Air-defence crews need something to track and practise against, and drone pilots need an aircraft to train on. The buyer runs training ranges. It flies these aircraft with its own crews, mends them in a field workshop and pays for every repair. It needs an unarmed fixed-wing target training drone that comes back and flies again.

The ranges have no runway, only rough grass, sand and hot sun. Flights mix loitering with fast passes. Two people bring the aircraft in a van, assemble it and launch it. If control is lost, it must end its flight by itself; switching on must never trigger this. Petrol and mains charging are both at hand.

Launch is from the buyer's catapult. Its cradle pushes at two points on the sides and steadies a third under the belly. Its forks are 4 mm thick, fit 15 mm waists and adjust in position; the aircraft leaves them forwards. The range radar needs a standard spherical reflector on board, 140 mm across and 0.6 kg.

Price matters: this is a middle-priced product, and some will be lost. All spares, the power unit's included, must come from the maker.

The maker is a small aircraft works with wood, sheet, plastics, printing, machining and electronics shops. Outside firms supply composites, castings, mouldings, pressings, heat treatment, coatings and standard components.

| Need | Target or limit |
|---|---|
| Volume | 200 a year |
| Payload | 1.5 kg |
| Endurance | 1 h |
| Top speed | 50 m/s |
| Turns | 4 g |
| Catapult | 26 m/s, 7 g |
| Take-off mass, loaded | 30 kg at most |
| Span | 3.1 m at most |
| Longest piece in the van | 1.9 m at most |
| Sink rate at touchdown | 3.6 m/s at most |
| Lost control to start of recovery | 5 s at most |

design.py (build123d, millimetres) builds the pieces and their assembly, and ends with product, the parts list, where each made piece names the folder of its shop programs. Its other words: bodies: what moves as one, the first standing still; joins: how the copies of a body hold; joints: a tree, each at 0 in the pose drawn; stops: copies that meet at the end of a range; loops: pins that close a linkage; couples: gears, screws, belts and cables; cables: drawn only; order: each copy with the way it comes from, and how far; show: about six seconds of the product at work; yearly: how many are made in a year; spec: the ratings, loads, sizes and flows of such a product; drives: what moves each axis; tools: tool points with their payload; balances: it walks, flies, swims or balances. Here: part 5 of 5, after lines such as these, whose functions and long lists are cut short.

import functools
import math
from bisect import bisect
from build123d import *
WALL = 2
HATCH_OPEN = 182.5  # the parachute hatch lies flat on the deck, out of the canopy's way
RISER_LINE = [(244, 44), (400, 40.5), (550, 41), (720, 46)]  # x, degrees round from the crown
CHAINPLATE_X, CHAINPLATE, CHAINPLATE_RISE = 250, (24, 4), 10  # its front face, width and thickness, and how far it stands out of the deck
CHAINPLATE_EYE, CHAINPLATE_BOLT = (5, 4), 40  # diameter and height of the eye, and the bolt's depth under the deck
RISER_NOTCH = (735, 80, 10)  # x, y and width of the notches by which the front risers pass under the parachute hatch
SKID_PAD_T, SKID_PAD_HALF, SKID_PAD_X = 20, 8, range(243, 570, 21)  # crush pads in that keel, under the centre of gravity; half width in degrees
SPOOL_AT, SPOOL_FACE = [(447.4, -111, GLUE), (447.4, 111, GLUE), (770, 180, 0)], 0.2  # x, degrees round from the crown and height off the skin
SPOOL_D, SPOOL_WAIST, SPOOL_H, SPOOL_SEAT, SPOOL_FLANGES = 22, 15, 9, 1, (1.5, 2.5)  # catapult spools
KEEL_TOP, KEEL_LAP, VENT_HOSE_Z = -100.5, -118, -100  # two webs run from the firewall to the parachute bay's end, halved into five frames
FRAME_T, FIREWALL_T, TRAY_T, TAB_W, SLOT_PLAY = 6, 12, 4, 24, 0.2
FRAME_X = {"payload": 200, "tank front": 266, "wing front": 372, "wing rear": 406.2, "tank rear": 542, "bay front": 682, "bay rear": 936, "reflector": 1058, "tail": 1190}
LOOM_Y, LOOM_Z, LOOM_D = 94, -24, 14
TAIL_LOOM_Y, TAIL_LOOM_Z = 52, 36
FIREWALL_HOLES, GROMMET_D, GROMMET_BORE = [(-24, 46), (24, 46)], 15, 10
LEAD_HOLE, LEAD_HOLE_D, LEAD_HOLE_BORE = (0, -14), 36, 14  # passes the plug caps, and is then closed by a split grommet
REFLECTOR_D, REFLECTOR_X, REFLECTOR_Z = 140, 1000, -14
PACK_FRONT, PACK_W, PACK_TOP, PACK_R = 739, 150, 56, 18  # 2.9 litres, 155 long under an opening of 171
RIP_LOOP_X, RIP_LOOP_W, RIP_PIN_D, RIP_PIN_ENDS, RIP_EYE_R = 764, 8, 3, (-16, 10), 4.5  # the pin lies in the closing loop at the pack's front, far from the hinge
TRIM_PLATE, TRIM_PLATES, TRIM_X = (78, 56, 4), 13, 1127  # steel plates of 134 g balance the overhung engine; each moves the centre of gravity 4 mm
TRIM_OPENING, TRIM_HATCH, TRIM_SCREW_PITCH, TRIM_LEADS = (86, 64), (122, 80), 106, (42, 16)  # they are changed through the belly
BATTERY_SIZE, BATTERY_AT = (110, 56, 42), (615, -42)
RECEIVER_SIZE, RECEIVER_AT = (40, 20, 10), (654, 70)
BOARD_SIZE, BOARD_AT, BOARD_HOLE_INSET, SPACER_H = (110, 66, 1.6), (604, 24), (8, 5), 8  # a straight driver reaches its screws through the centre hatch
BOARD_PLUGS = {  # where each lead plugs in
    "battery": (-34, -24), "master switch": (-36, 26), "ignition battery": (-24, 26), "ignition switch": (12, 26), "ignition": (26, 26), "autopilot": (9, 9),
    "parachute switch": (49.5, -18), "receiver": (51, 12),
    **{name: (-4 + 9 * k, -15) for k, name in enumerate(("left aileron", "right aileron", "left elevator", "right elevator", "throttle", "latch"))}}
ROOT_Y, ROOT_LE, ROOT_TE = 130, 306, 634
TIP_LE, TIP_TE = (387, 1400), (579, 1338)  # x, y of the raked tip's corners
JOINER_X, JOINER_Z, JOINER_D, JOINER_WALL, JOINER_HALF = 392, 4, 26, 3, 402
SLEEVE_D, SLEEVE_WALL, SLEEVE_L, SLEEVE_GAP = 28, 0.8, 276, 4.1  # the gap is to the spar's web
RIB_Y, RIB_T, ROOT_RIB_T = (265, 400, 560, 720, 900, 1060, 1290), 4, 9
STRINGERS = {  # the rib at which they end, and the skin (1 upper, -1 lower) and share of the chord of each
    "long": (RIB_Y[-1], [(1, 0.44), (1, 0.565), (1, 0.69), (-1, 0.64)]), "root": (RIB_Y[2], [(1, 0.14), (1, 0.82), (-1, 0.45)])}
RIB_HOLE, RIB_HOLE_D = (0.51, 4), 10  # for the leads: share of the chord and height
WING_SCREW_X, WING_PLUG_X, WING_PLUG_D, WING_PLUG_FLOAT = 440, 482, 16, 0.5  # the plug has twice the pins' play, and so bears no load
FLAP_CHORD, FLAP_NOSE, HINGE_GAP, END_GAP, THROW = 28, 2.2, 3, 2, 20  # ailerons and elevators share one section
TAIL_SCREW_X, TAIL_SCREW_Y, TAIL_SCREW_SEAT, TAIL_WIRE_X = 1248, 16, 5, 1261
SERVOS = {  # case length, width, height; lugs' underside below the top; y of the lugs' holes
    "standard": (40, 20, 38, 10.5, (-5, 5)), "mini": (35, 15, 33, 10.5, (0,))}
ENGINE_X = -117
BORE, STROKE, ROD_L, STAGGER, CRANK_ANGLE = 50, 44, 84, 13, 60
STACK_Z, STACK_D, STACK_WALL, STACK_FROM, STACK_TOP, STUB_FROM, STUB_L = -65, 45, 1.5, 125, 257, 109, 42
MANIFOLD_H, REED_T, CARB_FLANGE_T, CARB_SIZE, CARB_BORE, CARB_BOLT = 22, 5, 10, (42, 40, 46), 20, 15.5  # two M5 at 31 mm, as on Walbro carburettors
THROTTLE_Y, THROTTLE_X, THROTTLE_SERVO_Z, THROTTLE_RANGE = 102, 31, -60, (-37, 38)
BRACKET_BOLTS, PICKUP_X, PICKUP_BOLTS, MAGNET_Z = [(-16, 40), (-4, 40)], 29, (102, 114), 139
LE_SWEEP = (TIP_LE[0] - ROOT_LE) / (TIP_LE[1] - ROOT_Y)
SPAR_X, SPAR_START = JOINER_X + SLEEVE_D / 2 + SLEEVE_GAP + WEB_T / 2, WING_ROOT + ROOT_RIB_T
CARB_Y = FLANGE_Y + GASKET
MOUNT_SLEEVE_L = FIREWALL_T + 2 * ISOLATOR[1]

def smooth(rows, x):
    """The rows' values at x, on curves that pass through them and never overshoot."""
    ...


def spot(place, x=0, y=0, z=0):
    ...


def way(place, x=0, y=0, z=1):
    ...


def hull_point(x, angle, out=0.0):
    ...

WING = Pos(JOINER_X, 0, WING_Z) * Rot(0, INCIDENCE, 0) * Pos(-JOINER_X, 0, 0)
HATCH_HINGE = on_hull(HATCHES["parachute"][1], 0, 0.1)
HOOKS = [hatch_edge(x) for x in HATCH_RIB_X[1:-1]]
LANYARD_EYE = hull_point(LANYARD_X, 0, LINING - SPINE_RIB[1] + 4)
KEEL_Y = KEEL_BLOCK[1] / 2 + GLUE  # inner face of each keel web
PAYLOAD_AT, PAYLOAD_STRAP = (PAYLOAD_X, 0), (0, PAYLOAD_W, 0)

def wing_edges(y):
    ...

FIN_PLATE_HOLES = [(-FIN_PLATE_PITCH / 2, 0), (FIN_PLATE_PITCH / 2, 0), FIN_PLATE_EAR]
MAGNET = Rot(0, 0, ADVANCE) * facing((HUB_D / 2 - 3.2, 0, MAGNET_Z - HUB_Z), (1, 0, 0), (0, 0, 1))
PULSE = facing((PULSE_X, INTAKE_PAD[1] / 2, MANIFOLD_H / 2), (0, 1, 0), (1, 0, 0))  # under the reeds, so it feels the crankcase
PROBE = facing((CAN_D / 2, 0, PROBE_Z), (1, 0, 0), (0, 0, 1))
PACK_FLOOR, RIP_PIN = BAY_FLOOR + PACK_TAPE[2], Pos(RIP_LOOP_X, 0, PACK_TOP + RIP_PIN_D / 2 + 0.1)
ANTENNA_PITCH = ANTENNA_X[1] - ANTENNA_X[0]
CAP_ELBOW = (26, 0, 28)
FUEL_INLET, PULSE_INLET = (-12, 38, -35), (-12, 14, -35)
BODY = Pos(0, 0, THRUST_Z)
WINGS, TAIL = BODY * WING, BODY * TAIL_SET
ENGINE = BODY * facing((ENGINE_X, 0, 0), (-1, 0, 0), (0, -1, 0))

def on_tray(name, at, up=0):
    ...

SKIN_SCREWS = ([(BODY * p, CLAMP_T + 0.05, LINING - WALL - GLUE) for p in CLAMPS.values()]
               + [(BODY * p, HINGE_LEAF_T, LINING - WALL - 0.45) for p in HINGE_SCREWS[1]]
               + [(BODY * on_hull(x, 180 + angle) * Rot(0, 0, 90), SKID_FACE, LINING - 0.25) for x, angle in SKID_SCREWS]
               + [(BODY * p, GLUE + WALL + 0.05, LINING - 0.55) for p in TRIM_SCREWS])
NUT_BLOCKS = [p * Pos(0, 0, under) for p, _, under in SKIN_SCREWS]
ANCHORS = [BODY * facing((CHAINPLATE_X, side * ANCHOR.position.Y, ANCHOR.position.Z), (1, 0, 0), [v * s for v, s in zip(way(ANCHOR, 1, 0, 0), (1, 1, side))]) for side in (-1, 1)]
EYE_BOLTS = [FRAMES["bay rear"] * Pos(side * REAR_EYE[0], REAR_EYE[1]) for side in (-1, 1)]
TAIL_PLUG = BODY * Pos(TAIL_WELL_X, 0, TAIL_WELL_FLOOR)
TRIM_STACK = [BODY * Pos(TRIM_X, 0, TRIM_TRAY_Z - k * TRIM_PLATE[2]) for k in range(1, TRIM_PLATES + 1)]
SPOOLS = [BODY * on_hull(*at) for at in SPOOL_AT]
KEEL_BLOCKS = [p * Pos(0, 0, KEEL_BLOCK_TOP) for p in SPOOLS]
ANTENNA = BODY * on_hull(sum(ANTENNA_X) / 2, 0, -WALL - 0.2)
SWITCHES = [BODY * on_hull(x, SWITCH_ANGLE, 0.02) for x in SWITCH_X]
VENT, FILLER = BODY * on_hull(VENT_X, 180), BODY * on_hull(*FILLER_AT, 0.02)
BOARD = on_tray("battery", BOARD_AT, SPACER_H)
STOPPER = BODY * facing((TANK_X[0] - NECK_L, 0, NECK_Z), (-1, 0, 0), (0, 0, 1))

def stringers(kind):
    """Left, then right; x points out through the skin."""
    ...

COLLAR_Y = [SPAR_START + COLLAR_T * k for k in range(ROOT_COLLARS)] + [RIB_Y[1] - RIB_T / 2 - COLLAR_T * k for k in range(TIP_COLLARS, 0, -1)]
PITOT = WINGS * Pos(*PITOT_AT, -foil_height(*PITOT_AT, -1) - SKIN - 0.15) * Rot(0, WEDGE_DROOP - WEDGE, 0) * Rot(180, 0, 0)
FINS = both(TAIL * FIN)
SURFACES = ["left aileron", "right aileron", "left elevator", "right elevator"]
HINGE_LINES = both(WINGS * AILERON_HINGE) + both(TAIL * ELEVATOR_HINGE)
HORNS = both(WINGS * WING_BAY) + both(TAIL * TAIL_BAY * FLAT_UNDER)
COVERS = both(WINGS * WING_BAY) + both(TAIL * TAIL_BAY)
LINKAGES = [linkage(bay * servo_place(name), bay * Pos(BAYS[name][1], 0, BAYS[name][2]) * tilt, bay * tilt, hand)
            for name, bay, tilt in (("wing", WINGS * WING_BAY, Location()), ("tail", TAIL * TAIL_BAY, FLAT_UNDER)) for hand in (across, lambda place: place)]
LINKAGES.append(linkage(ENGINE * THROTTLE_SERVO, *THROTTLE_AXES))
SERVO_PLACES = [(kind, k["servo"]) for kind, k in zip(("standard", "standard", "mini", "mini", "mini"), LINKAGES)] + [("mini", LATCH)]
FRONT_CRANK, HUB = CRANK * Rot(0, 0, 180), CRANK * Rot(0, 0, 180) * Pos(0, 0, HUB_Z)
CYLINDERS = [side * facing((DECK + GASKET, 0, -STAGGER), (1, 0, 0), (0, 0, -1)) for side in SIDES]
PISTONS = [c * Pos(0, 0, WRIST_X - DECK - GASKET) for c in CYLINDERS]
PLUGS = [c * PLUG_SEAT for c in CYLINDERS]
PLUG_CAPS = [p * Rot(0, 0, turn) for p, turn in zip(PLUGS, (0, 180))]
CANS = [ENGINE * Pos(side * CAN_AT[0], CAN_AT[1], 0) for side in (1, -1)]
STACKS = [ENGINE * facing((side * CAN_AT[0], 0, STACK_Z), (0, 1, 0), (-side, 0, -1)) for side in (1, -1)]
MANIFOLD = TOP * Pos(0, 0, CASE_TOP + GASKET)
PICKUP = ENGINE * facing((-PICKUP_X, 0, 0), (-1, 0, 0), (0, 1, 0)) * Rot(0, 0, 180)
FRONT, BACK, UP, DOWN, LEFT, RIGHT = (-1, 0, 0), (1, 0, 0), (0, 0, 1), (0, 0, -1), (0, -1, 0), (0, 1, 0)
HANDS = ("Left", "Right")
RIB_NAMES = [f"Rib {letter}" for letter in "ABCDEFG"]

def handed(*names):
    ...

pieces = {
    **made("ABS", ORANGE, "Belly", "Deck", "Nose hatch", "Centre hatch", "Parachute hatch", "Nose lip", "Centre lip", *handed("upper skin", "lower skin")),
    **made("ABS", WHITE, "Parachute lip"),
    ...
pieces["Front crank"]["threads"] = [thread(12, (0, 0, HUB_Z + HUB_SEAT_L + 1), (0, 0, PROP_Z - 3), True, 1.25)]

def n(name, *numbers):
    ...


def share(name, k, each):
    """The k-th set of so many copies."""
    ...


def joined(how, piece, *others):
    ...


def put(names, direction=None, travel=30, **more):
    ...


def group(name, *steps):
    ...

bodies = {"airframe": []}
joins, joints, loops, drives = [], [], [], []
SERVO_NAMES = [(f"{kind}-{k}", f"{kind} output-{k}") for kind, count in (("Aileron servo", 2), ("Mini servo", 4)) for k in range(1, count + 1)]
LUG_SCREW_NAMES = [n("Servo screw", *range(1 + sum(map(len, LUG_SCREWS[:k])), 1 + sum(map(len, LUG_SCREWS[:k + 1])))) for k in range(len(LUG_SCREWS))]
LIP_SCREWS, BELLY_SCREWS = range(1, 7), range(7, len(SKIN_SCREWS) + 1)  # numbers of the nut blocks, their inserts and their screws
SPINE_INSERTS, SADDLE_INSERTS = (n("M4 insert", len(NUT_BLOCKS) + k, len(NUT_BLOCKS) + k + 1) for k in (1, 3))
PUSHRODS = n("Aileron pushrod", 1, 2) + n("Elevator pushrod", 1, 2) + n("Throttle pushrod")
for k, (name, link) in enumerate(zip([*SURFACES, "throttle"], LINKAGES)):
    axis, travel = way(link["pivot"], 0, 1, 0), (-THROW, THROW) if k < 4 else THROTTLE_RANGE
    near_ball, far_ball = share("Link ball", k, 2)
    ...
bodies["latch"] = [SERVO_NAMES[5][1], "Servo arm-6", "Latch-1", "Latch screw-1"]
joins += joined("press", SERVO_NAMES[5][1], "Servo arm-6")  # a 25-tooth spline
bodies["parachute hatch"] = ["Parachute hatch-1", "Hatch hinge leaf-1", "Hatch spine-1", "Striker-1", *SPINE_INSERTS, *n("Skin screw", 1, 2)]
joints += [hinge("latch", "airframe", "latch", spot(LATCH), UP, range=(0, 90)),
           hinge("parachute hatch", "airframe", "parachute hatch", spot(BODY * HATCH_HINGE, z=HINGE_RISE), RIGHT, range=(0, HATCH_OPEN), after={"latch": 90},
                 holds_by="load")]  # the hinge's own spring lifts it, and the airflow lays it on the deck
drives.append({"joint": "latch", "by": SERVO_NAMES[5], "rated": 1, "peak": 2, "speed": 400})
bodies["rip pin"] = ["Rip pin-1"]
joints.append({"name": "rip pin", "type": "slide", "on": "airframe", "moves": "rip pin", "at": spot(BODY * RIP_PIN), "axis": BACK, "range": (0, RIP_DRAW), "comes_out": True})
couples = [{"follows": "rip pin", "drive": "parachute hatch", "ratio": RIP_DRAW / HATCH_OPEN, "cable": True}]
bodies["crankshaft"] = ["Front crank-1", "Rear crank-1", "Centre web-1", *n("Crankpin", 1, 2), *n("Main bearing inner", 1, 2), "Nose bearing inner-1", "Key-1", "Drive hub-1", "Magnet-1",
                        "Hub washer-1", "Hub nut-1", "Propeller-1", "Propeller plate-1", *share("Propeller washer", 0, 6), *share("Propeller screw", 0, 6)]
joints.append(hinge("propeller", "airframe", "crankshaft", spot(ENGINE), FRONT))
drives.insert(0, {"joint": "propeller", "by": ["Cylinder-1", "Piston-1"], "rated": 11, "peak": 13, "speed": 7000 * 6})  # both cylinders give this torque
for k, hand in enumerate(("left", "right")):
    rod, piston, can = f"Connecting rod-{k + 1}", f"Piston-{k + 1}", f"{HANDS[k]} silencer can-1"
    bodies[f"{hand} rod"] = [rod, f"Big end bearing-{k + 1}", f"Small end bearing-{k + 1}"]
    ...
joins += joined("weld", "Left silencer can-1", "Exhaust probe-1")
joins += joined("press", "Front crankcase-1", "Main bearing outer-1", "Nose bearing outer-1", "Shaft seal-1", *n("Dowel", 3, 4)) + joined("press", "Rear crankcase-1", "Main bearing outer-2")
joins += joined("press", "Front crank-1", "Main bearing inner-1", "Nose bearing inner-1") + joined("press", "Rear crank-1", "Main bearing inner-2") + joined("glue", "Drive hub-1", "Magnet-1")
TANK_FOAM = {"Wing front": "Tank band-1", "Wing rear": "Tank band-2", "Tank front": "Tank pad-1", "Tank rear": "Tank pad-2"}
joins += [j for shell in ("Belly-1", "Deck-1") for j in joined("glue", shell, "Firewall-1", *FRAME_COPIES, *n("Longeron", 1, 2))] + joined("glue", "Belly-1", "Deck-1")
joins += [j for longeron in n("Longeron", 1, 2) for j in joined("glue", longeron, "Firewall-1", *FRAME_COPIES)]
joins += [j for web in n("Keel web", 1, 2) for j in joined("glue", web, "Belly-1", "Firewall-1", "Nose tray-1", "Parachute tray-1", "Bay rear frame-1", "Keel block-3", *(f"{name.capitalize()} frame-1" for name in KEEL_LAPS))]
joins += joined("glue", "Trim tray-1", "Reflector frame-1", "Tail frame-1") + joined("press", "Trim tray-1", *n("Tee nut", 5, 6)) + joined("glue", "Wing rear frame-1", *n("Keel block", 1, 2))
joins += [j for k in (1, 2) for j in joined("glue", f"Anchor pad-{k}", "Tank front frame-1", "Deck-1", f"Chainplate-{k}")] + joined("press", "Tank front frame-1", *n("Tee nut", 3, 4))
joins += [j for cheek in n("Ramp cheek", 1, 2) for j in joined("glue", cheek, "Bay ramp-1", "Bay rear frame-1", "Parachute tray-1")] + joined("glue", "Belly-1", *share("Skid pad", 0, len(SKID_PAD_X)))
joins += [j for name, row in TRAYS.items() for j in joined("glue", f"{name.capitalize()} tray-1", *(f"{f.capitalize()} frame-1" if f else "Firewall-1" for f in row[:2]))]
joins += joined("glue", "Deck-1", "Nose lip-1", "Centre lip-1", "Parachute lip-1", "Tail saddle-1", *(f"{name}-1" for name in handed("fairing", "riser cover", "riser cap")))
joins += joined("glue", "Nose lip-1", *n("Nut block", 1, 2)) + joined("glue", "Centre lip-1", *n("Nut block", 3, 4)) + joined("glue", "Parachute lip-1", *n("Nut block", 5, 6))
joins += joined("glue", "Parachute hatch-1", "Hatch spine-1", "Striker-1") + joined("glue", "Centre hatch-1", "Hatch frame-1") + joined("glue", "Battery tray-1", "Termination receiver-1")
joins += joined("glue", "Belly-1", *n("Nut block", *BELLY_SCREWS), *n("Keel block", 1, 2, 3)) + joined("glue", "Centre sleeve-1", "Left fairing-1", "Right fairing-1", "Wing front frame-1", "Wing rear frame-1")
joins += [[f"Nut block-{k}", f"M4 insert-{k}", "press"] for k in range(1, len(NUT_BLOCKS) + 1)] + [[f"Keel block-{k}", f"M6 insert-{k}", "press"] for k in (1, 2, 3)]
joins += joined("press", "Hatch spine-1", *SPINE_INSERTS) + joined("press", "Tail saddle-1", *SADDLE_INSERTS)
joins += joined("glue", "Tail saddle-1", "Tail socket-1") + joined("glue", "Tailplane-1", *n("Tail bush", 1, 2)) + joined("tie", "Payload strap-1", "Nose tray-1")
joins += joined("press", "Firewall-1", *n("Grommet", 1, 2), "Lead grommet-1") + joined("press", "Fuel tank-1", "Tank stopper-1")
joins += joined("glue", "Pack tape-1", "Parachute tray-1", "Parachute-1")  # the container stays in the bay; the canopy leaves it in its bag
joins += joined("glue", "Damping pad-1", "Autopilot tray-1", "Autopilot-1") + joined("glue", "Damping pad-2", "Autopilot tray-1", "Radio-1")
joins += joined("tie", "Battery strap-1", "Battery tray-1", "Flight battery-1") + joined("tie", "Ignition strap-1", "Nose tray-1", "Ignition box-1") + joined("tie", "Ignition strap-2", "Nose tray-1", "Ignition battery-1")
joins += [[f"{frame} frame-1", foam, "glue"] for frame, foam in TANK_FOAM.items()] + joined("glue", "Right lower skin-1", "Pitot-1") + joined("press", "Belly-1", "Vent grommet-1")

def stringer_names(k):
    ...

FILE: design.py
for k, hand in enumerate(HANDS):
    rib_copies, (upper, lower) = [f"{name}-{k + 1}" for name in RIB_NAMES], (f"{hand} {side} skin-1" for side in ("upper", "lower"))
    root, web = f"Root rib-{k + 1}", f"Spar web-{k + 1}"
    joins += [j for skin in (upper, lower) for j in joined("glue", skin, root, *rib_copies, f"Hinge spar-{k + 1}", f"Nose strip-{k + 1}", f"{hand} tip-1")] + joined("glue", lower, upper, f"Servo doubler-{k + 1}")
    joins += joined("glue", web, root, *rib_copies, *share("Spar cap", k, 2)) + joined("glue", f"Wing sleeve-{k + 1}", root, *rib_copies[:2], f"Sleeve plug-{k + 1}")
    joins += joined("glue", upper, f"Spar cap-{2 * k + 1}") + joined("glue", lower, f"Spar cap-{2 * k + 2}")
    for name, (end, side) in zip(stringer_names(k), ((end, side) for end, rows in STRINGERS.values() for side, _ in rows)):
        joins += joined("glue", name, upper if side > 0 else lower, *rib_copies[:RIB_Y.index(end) + 1])
    joins += [j for collar in share("Sleeve collar", k, len(COLLAR_Y)) for j in joined("glue", collar, web, f"Wing sleeve-{k + 1}")]
    joins += joined("glue", root, *share("Incidence pin", k, 2), f"Wing plug-{k + 1}") + joined("press", root, f"Tee nut-{k + 1}") + joined("glue", f"{hand} fairing-1", f"Wing socket-{k + 1}")
    joins += joined("glue", f"{hand} end rib-1", "Tailplane-1", f"{hand} fin-1", f"Dowel-{k + 1}") + joined("glue", "Tailplane-1", *share("Rib dowel", k, 2))


# ---- Order of assembly. Every screw of the engine, its mount, the spools and the servos' shafts is set with thread locker.
# Those of hatches, skid and tail, which are undone in the field, have a nylon patch that their standard names leave out
def pushrod_steps(k):
    link, (near, far), (near_ball, far_ball) = LINKAGES[k], share("Link", k, 2), share("Link ball", k, 2)
    ahead, behind, side = way(link["line"], 1, 0, 0), way(link["line"], -1, 0, 0), way(link["near pin"])
    return [group(f"pushrod {k + 1}", put(PUSHRODS[k]), put(f"Jam nut-{2 * k + 1}", behind, 14), put(f"Jam nut-{2 * k + 2}", ahead, 14), put([near, near_ball], behind, 12), put([far, far_ball], ahead, 12)),
            put(f"@pushrod {k + 1}", way(link["pivot"], 0, 0, -1), 20), put(f"Ball screw-{k + 1}", side, 18), put(f"Ball nut-{k + 1}", way(link["near pin"], z=-1), 7),
            *([put(f"Horn bolt-{k + 1}", side, 18), put(f"Lock nut-{k + 1}", way(link["near pin"], z=-1), 6)] if k < 4 else [put("Throttle screw-1", side, 12)])]

def surface_steps(k):
    name, shaft, below = SURFACES[k], way(LINKAGES[k]["servo"]), way(COVERS[k], z=-1)
    hinges = list(zip(share("Hinge fork", k, 3), share("Hinge tongue", k, 3)))
    return [group(name, put(f"{name.capitalize()}-1"), *(put(pair, way(HINGE_LINES[k], -1, 0, 0), 16) for pair in hinges),
                  put(f"Horn-{k + 1}", way(HORNS[k], z=-1), 10), put(f"Horn screw-{k + 1}", way(HORNS[k]), 16)),
            put(f"@{name}", way(HINGE_LINES[k], 1, 0, 0), 45),
            group(f"{name} drive", put(SERVO_NAMES[k]), put(f"Servo arm-{k + 1}", shaft, 8), put(f"Arm screw-{k + 1}", shaft, 8),
                  put(f"{name.capitalize()} servo cover-1", below, 35), put(LUG_SCREW_NAMES[k], shaft, 12)),
            put(f"@{name} drive", below, 35), put(share("Wing cover screw" if k < 2 else "Tail cover screw", k % 2, 4), below, 20), *pushrod_steps(k)]


def wing_steps(k):
    hand, out, inward, up, down = HANDS[k], (LEFT, RIGHT)[k], (RIGHT, LEFT)[k], way(WINGS), way(WINGS, z=-1)
    seats = dict(zip((name for kind in STRINGERS for name in share(f"{kind.capitalize()} stringer", 0, 2 * len(STRINGERS[kind][1]))), (p for kind in STRINGERS for p in stringers(kind))))
    return [group(f"wing {k + 1}", put(f"Spar web-{k + 1}"), put([f"{name}-{k + 1}" for name in RIB_NAMES], up, 40), put(f"Spar cap-{2 * k + 1}", up, 12), put(f"Spar cap-{2 * k + 2}", down, 12),
                  group(f"root {k + 1}", put(f"Root rib-{k + 1}"), put(f"Tee nut-{k + 1}", out, 12), put([*share("Incidence pin", k, 2), f"Wing plug-{k + 1}"], inward, 15)),
                  *(put(collar, way(WINGS, -1, 0, 0), 90) for collar in share("Sleeve collar", k, len(COLLAR_Y))), put(f"Nose strip-{k + 1}", way(WINGS, -1, 0, 0), 20),
                  put(f"@root {k + 1}", inward, 20), put(f"Wing sleeve-{k + 1}", inward, SLEEVE_L + 20), put(f"Sleeve plug-{k + 1}", out, 20), put(f"Hinge spar-{k + 1}", way(HINGE_LINES[k], 1, 0, 0), 60),
                  *(put(name, way(seats[name], 1, 0, 0), 12) for name in stringer_names(k)),
                  group(f"lower skin {k + 1}", put(f"{hand} lower skin-1"), put(f"Servo doubler-{k + 1}", up, 20), *([put("Pitot-1", down, 15)] if k else [])),
                  put(f"@lower skin {k + 1}", down, 40), put(f"{hand} upper skin-1", up, 50), put(f"{hand} tip-1", way(WINGS, LE_SWEEP, out[1], 0), 120), *surface_steps(k)),
            put(f"@wing {k + 1}", out, JOINER_HALF - ROOT_Y + 30), put(f"Wing screw-{k + 1}", path=[(0, 110 * inward[1], 0), (0, 0, 90)])]


def fin_steps(k):
    hand, out, normal = HANDS[k], (LEFT, RIGHT)[k], way(FINS[k], 0, 2 * k - 1, 0)
    return [put(share("Rib dowel", k, 2), out, 15), put(f"{hand} end rib-1", out, 12), put(f"Dowel-{k + 1}", normal, 12), put(f"{hand} fin-1", normal, 12),
            put([f"Fin screw-{k + 1}", f"Fin plate-{k + 1}"], normal, 20), put(share("Fin plate screw", k, len(FIN_PLATE_HOLES)), normal, 10)]


def cylinder_steps(k):
    out, c = way(CYLINDERS[k]), k + 1
    pin, pin_back = way(PISTONS[k], 1, 0, 0), way(PISTONS[k], -1, 0, 0)
    return [put(f"Cylinder gasket-{c}", out, 70), group(f"piston {c}", put(f"Piston-{c}"), put(f"Ring peg-{c}", way(PISTONS[k], 0, -1, 0), 10), put(f"Piston ring-{c}", out, 10), put(f"Wrist clip-{2 * k + 2}", pin_back, 8)),
            put(f"@piston {c}", out, 40), put(f"Wrist pin-{c}", pin, 48), put(f"Wrist clip-{2 * k + 1}", pin, 8), put(f"Cylinder-{c}", out, 85),
            put(share("Cylinder screw", k, 4), out, 140), put(f"Spark plug-{c}", way(PLUGS[k]), 30), put(f"Plug cap-{c}", way(PLUGS[k]), 25)]


def silencer_steps(k):
    c = k + 1
    return [group(f"silencer {c}", put(f"Silencer neck-{c}"), put(f"{HANDS[k]} silencer can-1", UP, 40), put([*share("Bolt tube", k, 2), f"Outlet stub-{c}"], UP, 80),
                  put(f"Silencer cap-{2 * k + 1}", FRONT, 10), put(f"Silencer cap-{2 * k + 2}", BACK, 10), *([] if k else [put("Exhaust probe-1", LEFT, 20)])),
            put(f"Exhaust gasket-{c}", UP, 10), put(f"@silencer {c}", UP, 30), put(share("Silencer screw", k, 2), UP, 95), put(f"Stack-{c}", UP, 35),
            put(f"Stack pin-{c}", way(STACKS[k], -1, 0, 0), 14), put(f"Band clamp-{c}", UP, 140)]


def block_steps(k):
    inward = way(NUT_BLOCKS[k - 1], z=-1)
    return [put(f"Nut block-{k}", inward, 15), put(f"M4 insert-{k}", inward, 10)]


def padded_steps(frame, direction, travel, *more):
    name = f"{frame.lower()} frame"
    return [group(name, put(f"{frame} frame-1"), put(TANK_FOAM[frame], BACK if direction == FRONT else FRONT, 8), *more), put(f"@{name}", direction, travel)]


def rod_steps(k, direction):
    return [group(f"rod {k}", put(f"Connecting rod-{k}"), put([f"Big end bearing-{k}", f"Small end bearing-{k}"], FRONT, 15)), put(f"Crankpin-{k}", direction, 16), put(f"@rod {k}", direction, 32)]


# The bearings are pressed onto the trued crank by their inner rings, with a fork plate under the web. The case's halves are then warmed to 100 C,
# which opens their seats by 0.06 or more, and slide over the outer rings: no force goes through the balls
engine_steps = [
    put("Front crankcase-1"), put("Shaft seal-1", BACK, 130), put(n("Dowel", 3, 4), BACK, 10),
    group("crank", put("Centre web-1"), *rod_steps(1, BACK), *rod_steps(2, FRONT), put("Rear crank-1", BACK, 18), put("Front crank-1", FRONT, 18),
          put(["Main bearing outer-1", "Main bearing inner-1"], FRONT, 185), put(["Nose bearing outer-1", "Nose bearing inner-1"], FRONT, 110),
          put(["Main bearing outer-2", "Main bearing inner-2"], BACK, 16)),
    put("@crank", BACK, 225), put("Rear crankcase-1", BACK, 52),
    group("mount", put("Mount plate-1"), put(share("Standoff", 0, 4), BACK, 10), put(share("Standoff screw", 0, 4), FRONT, 24)), put("@mount", BACK, 15), put(share("Case screw", 0, 4), BACK, 80),
    *cylinder_steps(0), *cylinder_steps(1),
    put("Key-1", way(FRONT_CRANK, 1, 0, 0), 8), group("hub", put("Drive hub-1"), put("Magnet-1", way(HUB * MAGNET), 8)), put("@hub", FRONT, 90), put("Hub washer-1", FRONT, 65), put("Hub nut-1", FRONT, 65),
    put("Hall pickup-1", RIGHT, 10), put(n("Pickup screw", 1, 2), RIGHT, 12),
    put("Intake gasket-1", UP), group("manifold", put("Manifold-1"), put("Pulse nipple-1", BACK, 10)), put("@manifold", UP), put("Reed valve-1", UP), put("Carburettor flange-1", UP), put(share("Manifold screw", 0, 4), UP, 50),
    put("Carburettor gasket-1", UP), put(["Carburettor-1", "Throttle-1"], UP), put(n("Carburettor screw", 1, 2), UP, 60),
    group("throttle drive", put("Throttle bracket-1"), put(SERVO_NAMES[4], LEFT), put(LUG_SCREW_NAMES[4], LEFT, 14), put("Servo arm-5", LEFT, 8), put("Arm screw-5", LEFT, 8)),
    put("@throttle drive", UP, 40), put(n("Bracket screw", 1, 2), BACK, 14), *pushrod_steps(4), *silencer_steps(0), *silencer_steps(1)]

skeleton_steps = [
    put("Fuel tank-1"), put("Tank stopper-1", FRONT, 16), *padded_steps("Wing front", FRONT, 150), *padded_steps("Wing rear", BACK, 140), 
    *padded_steps("Tank front", FRONT, 45, put(n("Tee nut", 3, 4), BACK, 12), put(n("Anchor pad", 1, 2), FRONT, 10)),
    put("Autopilot tray-1", BACK, 12), *padded_steps("Tank rear", BACK, 12),
    group("power tray", put("Battery tray-1"), put(share("Board spacer", 0, 4), UP, 10), put(n("Lock nut", 5, 6, 7, 8), DOWN, 8)),
    put("@power tray", BACK, 12),
    group("latch drive", put("Bay front frame-1"), put("Latch bracket-1", BACK, 10), put(n("Latch bracket screw", 1, 2), FRONT, 16), put(SERVO_NAMES[5], UP), put(LUG_SCREW_NAMES[5], UP, 14), put("Servo arm-6", UP, 8)),
    put("@latch drive", BACK, 12), put("Parachute tray-1", BACK, 12),
    group("bay end", put("Bay rear frame-1"), put(n("Eye bolt", 1, 2), FRONT, 24), put(n("Eye washer", 1, 2), BACK, 16), put(n("M6 lock nut", 3, 4), BACK, 14)), put("@bay end", BACK, 25),
    put(n("Ramp cheek", 1, 2), FRONT, 10), put("Bay ramp-1", FRONT, 10),
    put("Radar reflector-1", BACK, 20), put("Reflector frame-1", BACK, 20),
    group("trim", put("Trim tray-1"), put(n("Tee nut", 5, 6), UP, 12), put(n("Trim bolt", 1, 2), DOWN, 15)), put("@trim", BACK, 12), put("Tail frame-1", BACK, 12),
    group("nose", put("Nose tray-1"), put("Payload frame-1", BACK, 12), put("Firewall-1", FRONT, 16), put(n("Grommet", 1, 2), FRONT, 16)), put("Longeron-1", LEFT, 40), put("@nose", RIGHT, 150),
    put("Longeron-2", RIGHT, 40), put(n("Keel web", 1, 2), DOWN, 90)]  # the leads are laid now, before the deck closes the rear fuselage

order = [
    put("Belly-1"), put("Vent grommet-1", way(VENT), 8), *(s for k in BELLY_SCREWS for s in block_steps(k)), *(put(f"{name}-{k + 1}", way(p, z=-1), 15) for k, p in enumerate(KEEL_BLOCKS) for name in ("Keel block", "M6 insert")),
    *(put(f"{name}-{k + 1}", way(p, z=side), 20) for k, p in enumerate(SWITCHES) for name, side in (("Switch", -1), ("Switch nut", 1))),
    put("Filler valve-1", way(FILLER, z=-1), 15), put("Filler nut-1", way(FILLER), 10),
    group("skeleton", *skeleton_steps), put("@skeleton", UP, 160), put("Flight battery-1", UP, 130), put("Battery strap-1", in_place="wound"),
    group("deck", put("Deck-1"), put(["Nose lip-1", "Centre lip-1", "Parachute lip-1"], DOWN, 90), *(s for k in LIP_SCREWS for s in block_steps(k))), put("@deck", UP, 100),
    *(put(f"Chainplate-{k + 1}", way(p, 0, 1, 0), 60) for k, p in enumerate(ANCHORS)), put(n("Chainplate screw", 1, 2), path=[(-75, 0, 0), (0, 0, 70)]),
    put(share("Skid pad", 0, len(SKID_PAD_X)), DOWN, 30), put("Skid-1", DOWN, 40), *(put(f"Clamp screw-{k}", way(SKIN_SCREWS[k - 1][0]), 20) for k in BELLY_SCREWS[:-2]),
    *(put(f"{name}-{k + 1}", way(p), 45) for k, p in enumerate(SPOOLS) for name in ("Launch spool", "Spool screw")),
    *(put(f"{name}-{k + 1}" if name == "Wing socket" else f"{HANDS[k]} {name}-1", out, 45) for k, out in enumerate((LEFT, RIGHT)) for name in ("fairing", "Wing socket")),
    put("Centre sleeve-1", RIGHT, 2 * ROOT_Y + 10), put([f"{name}-1" for name in handed("riser cover")], UP, 20), put([f"{name}-1" for name in handed("riser cap")], UP, 20),
    put("Tail saddle-1", UP, 90), put(SADDLE_INSERTS, way(TAIL), 25), put(["Tail socket-1", "Tail plug-1"], UP, 40),
    group("engine", *engine_steps), put(share("Isolator", 0, 4), FRONT, 10), put(share("Mount sleeve", 0, 4), FRONT, MOUNT_SLEEVE_L + 4), put(share("Mount washer", 0, 4), FRONT, 10), put("@engine", FRONT, 30),
    *(put(row, path=[(85, 0, 0), (0, 0, 140)]) for row in (share("Isolator", 1, 4), share("Mount washer", 1, 4), share("Mount screw", 0, 4))),
    put("Lead grommet-1", path=[(60, 0, 0), (0, 0, 120)]), put(["Ignition box-1", "Ignition battery-1"], UP, 140), put([*n("Ignition strap", 1, 2), "Payload strap-1"], in_place="wound"),
    group("tail", put("Tailplane-1"), put(n("Tail bush", 1, 2), way(TAIL), 20), *fin_steps(0), *fin_steps(1), *surface_steps(2), *surface_steps(3)),
    put("@tail", path=[way(TAIL, 30, 0, 0), (0, 0, 40)]), put(n("Tail screw", 1, 2), way(TAIL), 25),
    put("Joiner-1", RIGHT, JOINER_HALF + ROOT_Y + 10), *wing_steps(0), *wing_steps(1),
    put("Termination receiver-1", path=[(0, 0, 14), (-40, -45, 0), (0, 0, 120)]),
    put("Power board-1", UP, 125, turn={"at": spot(BOARD, -BOARD_SIZE[0] / 2, 0, BOARD_SIZE[2]), "axis": LEFT, "angle": 35}), put(share("Board screw", 0, 4), UP, 130),
    put(n("Damping pad", 1, 2), UP, 60), put(["Autopilot-1", "Radio-1"], UP, 60), put("Pack tape-1", UP, 170), put(["Parachute-1", "Rip pin-1"], UP, 160),
    group("parachute hatch", put("Parachute hatch-1"), put("Hatch spine-1", DOWN, 20), put("Striker-1", UP, 10), put(SPINE_INSERTS, way(HATCH_HINGE, z=-1), 10),
          put(["Hatch hinge-1", "Hatch hinge leaf-1"], way(HATCH_HINGE), 10), put(n("Skin screw", 1, 2), way(HATCH_HINGE), 16)),
    put("@parachute hatch", UP, 50), put(n("Clamp screw", 5, 6), way(HATCH_HINGE), 20), put("Latch-1", UP, 25), put("Latch screw-1", UP, 22),
    group("centre hatch", put("Centre hatch-1"), put("Hatch frame-1", DOWN, 25), put("Satellite antenna-1", DOWN, 20), put(n("Antenna screw", 1, 2), way(ANTENNA), 12)),
    put("@centre hatch", path=[way(HOOKS[0], 0, 12, 0), (0, 0, 40)], turn={"at": spot(BODY * HOOKS[0], z=-WALL), "axis": tuple((HOOKS[1].position - HOOKS[0].position).normalized()), "angle": 10}),
    put("Nose hatch-1", UP, 50),
    *(put(name, way(p), 20) for k, (p, _, _) in enumerate(SKIN_SCREWS[:4]) for name in (f"Hatch clamp-{k + 1}" if k < 3 else "Hatch keeper-1", f"Clamp screw-{k + 1}")),
    put("Propeller-1", FRONT, 50), put("Propeller plate-1", FRONT, 10), put(share("Propeller washer", 0, 6), FRONT, 10), put(share("Propeller screw", 0, 6), FRONT, 70),
    *(put(name, DOWN, 130) for name in share("Trim weight", 0, TRIM_PLATES)), put(n("M6 lock nut", 1, 2), DOWN, 90),  # the finished aircraft is balanced
    put("Trim hatch-1", DOWN, 20), *(put(f"Clamp screw-{k}", way(SKIN_SCREWS[k - 1][0]), 20) for k in BELLY_SCREWS[-2:])]

# ---- Electrics and hoses
# Servo rail: flight battery 7.4 V 15 Ah, 15 A fuse and MOSFET worked by the master switch, 9 A peak. It feeds the five flight servos (2.5 A peak for an aileron,
#   1.2 A for the others) through three-core leads of 0.5 mm2, each behind its own resettable fuse and keyed, latching plug; the autopilot gives their pulses.
# Essential rail: fed through diodes from the servo rail and from the ignition battery behind its switch, so that either battery keeps it up.
#   It feeds the latch's servo (1.2 A, through the parachute switch and a four-pole plug that fits nowhere else), the termination receiver and both regulators.
# 5 V rail: regulator on the power board, 2 A from 5.5 V in, of which 0.9 A go to the autopilot and, through it, radio, satellite receiver, airspeed sensor and the relay's coil.
# Supervisor: a controller on the power board with a 5 V regulator of its own, 10 mA. It alone drives the ignition relay and gives the latch's pulses.
#   It holds the relay only while the autopilot's program toggles its heartbeat line and the termination receiver is quiet; in reset it lets the relay drop.
# Ignition rail: its own battery 7.4 V 5 Ah, 4 A fuse, 0.8 A through the ignition switch and the relay in series to the ignition box; the Hall pickup times the box,
#   which fires both plugs and sends the engine's speed and the exhaust's temperature to the autopilot.
# Safe: with the parachute switch off the latch's servo has no supply. It is turned on last, on the catapult; the supervisor then holds the latch shut,
#   and goes live only after 5 s of heartbeat with the autopilot asking for shut. Neither a start-up nor a reset of the supervisor opens the latch.
# Stop: the ignition switch cuts the engine by hand. For recovery, or on loss of signal or of the servo rail, the autopilot asks for the parachute.
#   On that, on the termination receiver's command or after 1 s without heartbeat, the live supervisor drops the relay, lets the speed fall for 3 s and opens the latch.
def cable(d, finish, *points):
    """A run through points of the airframe. Where two lie close together it runs straight between them."""
    points = [Vector(spot(BODY, *p)) for p in points]
    steps = [(b - a) / (b - a).length ** 2 for a, b in zip(points, points[1:])]
    headings = [(a + b).normalized() for a, b in zip(steps[:1] + steps, steps + steps[-1:])]
    return {"d": d, "finish": finish, "through": [["airframe", tuple(p), tuple(h)] for p, h in zip(points, headings)]}


def local(place, x=0, y=0, z=0):
    return spot(BODY.inverse() * place, x, y, z)


def header(name, rise=12):
    return [local(BOARD, *BOARD_PLUGS[name], z) for z in (BOARD_SIZE[2], BOARD_SIZE[2] + rise)]


def past(frame, y, z, ahead=False):
    x = FRAME_X.get(frame, 0)
    return [(x - 3, y, z), (x + (FRAME_T if x else FIREWALL_T) + 3, y, z)][::-1 if ahead else 1]


def loom(dy, dz):
    """Forward along the right wall, from the power board to the nose bay."""
    return [p for frame in ("tank rear", "wing rear", "wing front", "tank front", "payload") for p in past(frame, LOOM_Y + dy, LOOM_Z + dz, True)]


def servo_lead(k):
    kind, place = SERVO_PLACES[k]
    length, width, height, *_ = SERVOS[kind]
    return [local(place, length - width, 0, -height - reach) for reach in (8, 0)]


def past_rib(y, aft):
    le, te = wing_edges(y + RIB_T / 2)
    return [(le + RIB_HOLE[0] * (te - le) + aft, y + side * RIB_T, RIB_HOLE[1]) for side in (-1, 1)]


def in_wing(side, *points):
    return [spot(WING, x, side * y, z) for x, y, z in points]


LEAD, BRAID, HOSE, CORD = "black rubber", "zinc steel", "#d9d23a plastic", "#f2f2ee fabric"
cables = [
    cable(5, "#c0281e plastic", local(on_tray("battery", BATTERY_AT), -45, 0, BATTERY_SIZE[2]), (570, -37, 14), (570, -21, 22), (570, -5, 10), *header("battery", 20)[::-1]),
    cable(3, LEAD, *header("master switch"), (576, 70, -12), (585, 86, -15), local(SWITCHES[0], z=-18)),
    cable(3, LEAD, *header("ignition switch"), (618, 72, -13), (620, 86, -15), local(SWITCHES[1], z=-18)),
    cable(3, LEAD, *header("parachute switch", 12), (662, 18, -14), (663, 52, -16), (656, 76, -17), (655, 86, -16), local(SWITCHES[2], z=-18)),
    cable(2.5, LEAD, *header("receiver", 8), (655, 44, -22), (654, 56, -23), *(local(on_tray("battery", RECEIVER_AT), 0, y, RECEIVER_SIZE[2] + up) for y, up in ((-5, 7), (-4, 0)))),
    cable(3, LEAD, *header("ignition battery", 10), (584, 76, -16), (570, 89, -22), *loom(-3, -2), (150, 84, -34), (122, 72, -40), (114, 62, -40), (114, 53, -40)),
    cable(3, LEAD, *header("ignition", 10), (632, 70, -15), (612, 76, -17), (594, 86, -30), (572, 95, -28), *loom(2, -3), (150, 90, -24), (122, 72, -16), (114, 40, -16), (114, -8, -15), (114, -22, -18), (114, -25, -26)),
    cable(3, LEAD, *header("throttle", 20), (625, 30, 0), (572, 80, -12), *loom(0, 3), (160, 88, -8), (124, 60, 16), (80, -14, 40), *past("firewall", *FIREWALL_HOLES[0], True), (-16, -20, 60), (-17, 2, 71), (-23, 21, 78), (-31, 33, 86), (-36, 33, 98), *servo_lead(4)),
    cable(5, LEAD, *header("autopilot", 30), (598, 30, 42), (575, 0, 66), (556, -18, 66), (542, -25, 71), (524, -25, 67), (514, -25, 55)),
    cable(2.5, LEAD, *header("latch", 16), (668, 14, -8), *past("bay front", 10, -4), (700, 15, 8), *servo_lead(5)),
    cable(3, LEAD, (474, -20, 55), (474, -10, 62), (474, 10, 61), (474, 22, 51)),
    cable(4, LEAD, (454, -30, 47), (438, -28, 45), (424, -10, 42), (425, 18, 42), (438, 34, 48), (434, 22, 62), (428, 4, 68), *(local(ANTENNA, -ANTENNA_PITCH / 2 - out, 0, -7) for out in (14, 7))),  # slack to lift the hatch
    cable(2.5, LEAD, (462, -36, 55), (458, -24, 63), (454, 20, 60), (462, 62, 48), *in_wing(1, (WING_PLUG_X - 2, 92, JOINER_Z), (WING_PLUG_X - 2, ROOT_Y - 14, JOINER_Z))),
    cable(2.5, LEAD, *in_wing(1, (WING_PLUG_X + 3, SPAR_START, JOINER_Z), *(p for y in RIB_Y[:3] for p in past_rib(y, 2.5)), (500, 574, 5), (516, 596, 4.5), (516, 684, 4), (500, 705, 5), *past_rib(RIB_Y[3], 0), (476, 770, 5)), local(PITOT, z=-6)),
    cable(2.5, LEAD, local(PICKUP, 0, PICKUP_BOLTS[0] - 5, 1.5), (-200, 34, 4), (-178, 42, 36), (-150, 42, 56), (-70, 36, 58), (-30, 28, 49), *past("firewall", 26.5, 43.5), (40, 20, 26), (58, -16, -8), (62, -22, -26)),
    cable(2.5, BRAID, *(local(CANS[0] * PROBE, z=out) for out in (8, 10)), (-93, -165, 78), (-76, -157, 56), (-54, -150, 28), (-42, -141, 9), (-40, -116, -3), (-28, -40, -8), (-14, -8, -9),
          *past("firewall", 0, LEAD_HOLE[1] + 4.6), (30, -4, -9), (50, -18, -14), (56, -36, -19), (57, -38, -26)),
    cable(5, HOSE, local(STOPPER, 8, 0, 12), (222, 2, 0), (198, 6, 13), (120, 18, 32), *past("firewall", 22.8, 47.4, True), (-22, 31, 62), (-26, 40, 100), (-40, 30, 128), (-62, 14, 126), local(ENGINE, FUEL_INLET[0], CARB_Y + FUEL_INLET[1], FUEL_INLET[2])),
    cable(5, HOSE, local(STOPPER, -4, -7, 12), (226, -9, -26), (226, -4, -58), (222, -1, -88), *past("payload", 0, VENT_HOSE_Z, True), (176, 0, -103), (163, 0, -116), *(local(VENT, z=out) for out in (-8, 3))),  # vent
    cable(4, "brass", local(STOPPER, -4, -7, -12), (286, -7, -14), (300, -7, 2), (303, -7, 17)),  # the vent's inner end stands in the air at the top
    cable(5, HOSE, local(STOPPER, -4, 7, 12), (224, 12, -20), (216, 32, -27), (222, 56, -35), *(local(FILLER, z=-out) for out in (36, 22))),  # filler
    cable(5, HOSE, local(STOPPER, 8, 0, -12), (290, 2, -12), (400, 0, -66), (515, 0, -88)),  # to the weighted felt pickup, which is not drawn
    cable(5, HOSE, local(MANIFOLD * PULSE, z=12), *(local(ENGINE, *p) for p in ((-10, 62, -52), (-18, 77, -58), (-19, 93, -49))), local(ENGINE, PULSE_INLET[0], CARB_Y + PULSE_INLET[1], PULSE_INLET[2]))]  # crankcase pulses to the pump
for k, side in enumerate((-1, 1)):
    x, y = BOARD_AT[0] + BOARD_PLUGS[SURFACES[k]][0], side * TAIL_LOOM_Y
    plug, notch = ENGINE_X - side * STAGGER, Vector(RISER_NOTCH[0], side * RISER_NOTCH[1], 0)
    eye = local(ANCHORS[k], 0, CHAINPLATE_EYE[1], CHAINPLATE[1] / 2)
    cables += [
        cable(3, LEAD, *header(SURFACES[k], 20), (x - 10, side * 34 + 8, 36), (562, side * 60, 64), (540, side * 62, 65), (500, side * 70, 52), *in_wing(side, (WING_PLUG_X + 2, 94, JOINER_Z), (WING_PLUG_X + 2, ROOT_Y - 14, JOINER_Z))),
        cable(3, LEAD, *in_wing(side, (WING_PLUG_X - 2, SPAR_START, JOINER_Z), *(p for y in RIB_Y[:3] for p in past_rib(y, -2))), *servo_lead(k)),
        cable(2.5, LEAD, *header(SURFACES[k + 2], 22), (638 + 8 * k, side * 40 + 8, 10), (652, side * 72, 4), (666, side * 88, -16), *past("bay front", side * LOOM_Y, LOOM_Z), (780, side * 90, -18), (880, side * 83, -16), (906, side * 68, 0), (918, side * 56, 26),
              *past("bay rear", y, TAIL_LOOM_Z), (REFLECTOR_X, y + side * 4, TAIL_LOOM_Z), *past("reflector", y, TAIL_LOOM_Z), *past("tail", side * TRIM_LEADS[0], TRIM_LEADS[1]), (1226, side * 38, 10), (1256, side * 14, -2), *(local(TAIL_PLUG, 0, side * 2, z) for z in (-20, -12))),
        cable(2.5, LEAD, local(TAIL_PLUG, 0, side * 2, 12), *(local(TAIL_PLUG, x, side * y, z) for x, y, z in ((4, 3, 15), (10, 4, 10), (6, 9, 4), (-2, 10, 5), (-8, 6, 11))),
              *(local(TAIL, TAIL_WIRE_X, side * out, z) for out, z in ((6, -9), (13, -4), (24, -4), (92, -4), (100, -4))), servo_lead(k + 2)[1]),
        cable(5, BRAID, (50, side * 6 - 20, -34), (36, side * 5 - 12, -26), (24, side * 3.5 - 2, -16), *past("firewall", side * 3, LEAD_HOLE[1], True), (-14, side * 10, -14), (-26, side * 40, -14),
              (plug + 68, side * 116, -10), (plug + 70, side * 146, 3), (plug + 98, side * 163, 5), (plug + 114, side * 168, 0), (plug + 121, side * 176, -12), (plug + 114, side * 184, -24), (plug + 98, side * 188, -29), (plug + 66, side * 184, -23), *(local(PLUG_CAPS[k], CAP_ELBOW[0] + out, 0, CAP_ELBOW[2]) for out in (10, 0))),
        # The bridle is 3 mm Dyneema, 9 kN a leg; its legs meet over the centre of gravity, so that the aircraft comes down level
        cable(3, CORD, Vector(eye) - (3, 0, 0), Vector(eye) + (3, 0, 0), *(tuple(hull_point(x, side * smooth(RISER_LINE, x)[0], 2.3)) for x in (*range(280, 700, 34), 718, 724)),
              *(tuple(notch + (dx, side * dy, z)) for dx, dy, z in ((-5, 3.5, 64.5), (0, 0, 61), (1, -2, 52))), (PACK_FRONT + 7, side * 68, 45)),
        cable(3, CORD, local(EYE_BOLTS[k], 0, 0, -21), (896, side * 69, -24), (879, side * 67, -17))]
# The lanyard, 150 long, lies slack on the pack. It comes taut with the hatch upright in the airflow, has drawn the rip pin at 105 degrees, and the pilot chute jumps clear
cables.append(cable(2, CORD, LANYARD_EYE, *((x, y, PACK_TOP + up) for x, y, up in ((820, 13, 6), (826, 28, 2), (814, 37, 2), (802, 26, 2), (807, 0, 2), (811, -15, 2), (801, -19, 2), (794, -5, 2))),
                    spot(RIP_PIN, RIP_PIN_ENDS[1] + 2 * RIP_EYE_R)))
cables[-1]["through"][0][0], cables[-1]["through"][-1][0] = "parachute hatch", "rip pin"


product = {
    "name": "Fixed-wing target training drone",
    "yearly": 200,
    "pieces": pieces,
    "bodies": bodies,
    "joins": joins,
    "joints": joints,
    "loops": loops,
    "couples": couples,
    "stops": [{"joint": "parachute hatch", "at": 0, "between": ["Parachute hatch-1", "Parachute lip-1"]},
              {"joint": "parachute hatch", "at": HATCH_OPEN, "between": ["Striker-1", "Deck-1"]}],
    "drives": drives,

    "tools": [{"on": "Nose tray-1", "at": spot(on_tray("nose", PAYLOAD_AT, 30)), "payload_kg": 1.5}],
    # The centre of gravity lies at x = 402 (24 % of the mean chord) with or without fuel, and at 388 with the payload; the neutral point is at 455.
    # Of the elevators' 20 degrees, 3 trim it at the launch speed of 26 m/s (7 with the payload), and 6 the other way at 50 m/s.
    "balances": True,  # it flies; on the ground it doesn't stay level, but lies on its skid and on one tip's bumper
    "cables": cables,
    "order": order,
    "show": [
        {"move": {"propeller": 720, "throttle servo": THROTTLE_RANGE[0]}, "seconds": 1, "steady": True},
        {"move": {"propeller": 1800, "throttle servo": THROTTLE_RANGE[1], "left elevator servo": -THROW, "right elevator servo": -THROW}, "seconds": 1, "steady": True},
        {"move": {"propeller": 2880, "left elevator servo": THROW, "right elevator servo": THROW, "left aileron servo": THROW, "right aileron servo": -THROW}, "seconds": 1, "steady": True},
        {"move": {"propeller": 3960, "left elevator servo": 0, "right elevator servo": 0, "left aileron servo": -THROW, "right aileron servo": THROW}, "seconds": 1, "steady": True},
        {"move": {"propeller": 4320, "throttle servo": THROTTLE_RANGE[0], "left aileron servo": 0, "right aileron servo": 0}, "seconds": 1},
        {"move": {"latch": 90}, "seconds": 0.5},
        {"move": {"parachute hatch": HATCH_OPEN}, "seconds": 0.8}],
    "spec": {"size": [None, 2 * TIP_LE[1], None], "grams": 22000, "volts": 7.4, "run_hours": 1,
             "flows": [{"of": "air", "bar": 0.3, "in": spot(ENGINE, 0, CARB_Y + CARB_SIZE[2] - 2, 5), "out": spot(STACKS[0], z=STACK_TOP - 3), "open": {"propeller": 180 - CRANK_ANGLE}, "bore": 3}],
             "loads": [{"on": f"Spar web-{k}", "newtons": 510, "way": UP, "at": spot(WINGS, SPAR_X, side * 650)} for k, side in ((1, -1), (2, 1))]  # lift in a turn at 4 g
             + [{"on": f"Launch spool-{k + 1}", "newtons": 900, "way": FRONT, "at": spot(p, z=SPOOL_FACE + SPOOL_H / 2)} for k, p in enumerate(SPOOLS[:2])]  # launch at 7 g
             + [{"on": "Launch spool-3", "newtons": 300, "way": UP, "at": spot(SPOOLS[2], z=SPOOL_FACE + SPOOL_H / 2)}]  # its pitching moment
             + [{"on": f"Keel web-{k}", "newtons": 3750, "way": UP, "at": spot(BODY, JOINER_X, side * (KEEL_Y + FRAME_T / 2), KEEL_LAP)} for k, side in ((1, -1), (2, 1))]  # landing at 30 g
             + [{"on": "Mount plate-1", "newtons": 2100, "way": DOWN, "at": spot(ENGINE, z=24)}, {"on": "Nose tray-1", "newtons": 440, "way": DOWN, "at": spot(on_tray("nose", PAYLOAD_AT))},
                {"on": "Trim tray-1", "newtons": 520, "way": DOWN, "at": spot(TRIM_STACK[0])}]  # engine, payload and trim weights in it
             + [{"on": "Centre hatch-1", "newtons": 34, "way": UP, "at": spot(ANTENNA)}]  # suction at top speed
             + [{"on": f"Chainplate-{k + 1}", "newtons": 1700, "way": BACK, "at": spot(p, 0, CHAINPLATE_EYE[1], CHAINPLATE[1] / 2)} for k, p in enumerate(ANCHORS)]  # the parachute opens at top speed
             + [{"on": f"Eye bolt-{k + 1}", "newtons": 350, "way": UP, "at": spot(p, z=-12)} for k, p in enumerate(EYE_BOLTS)]
             + [{"joint": "propeller", "newton_metres": 13}]},
}
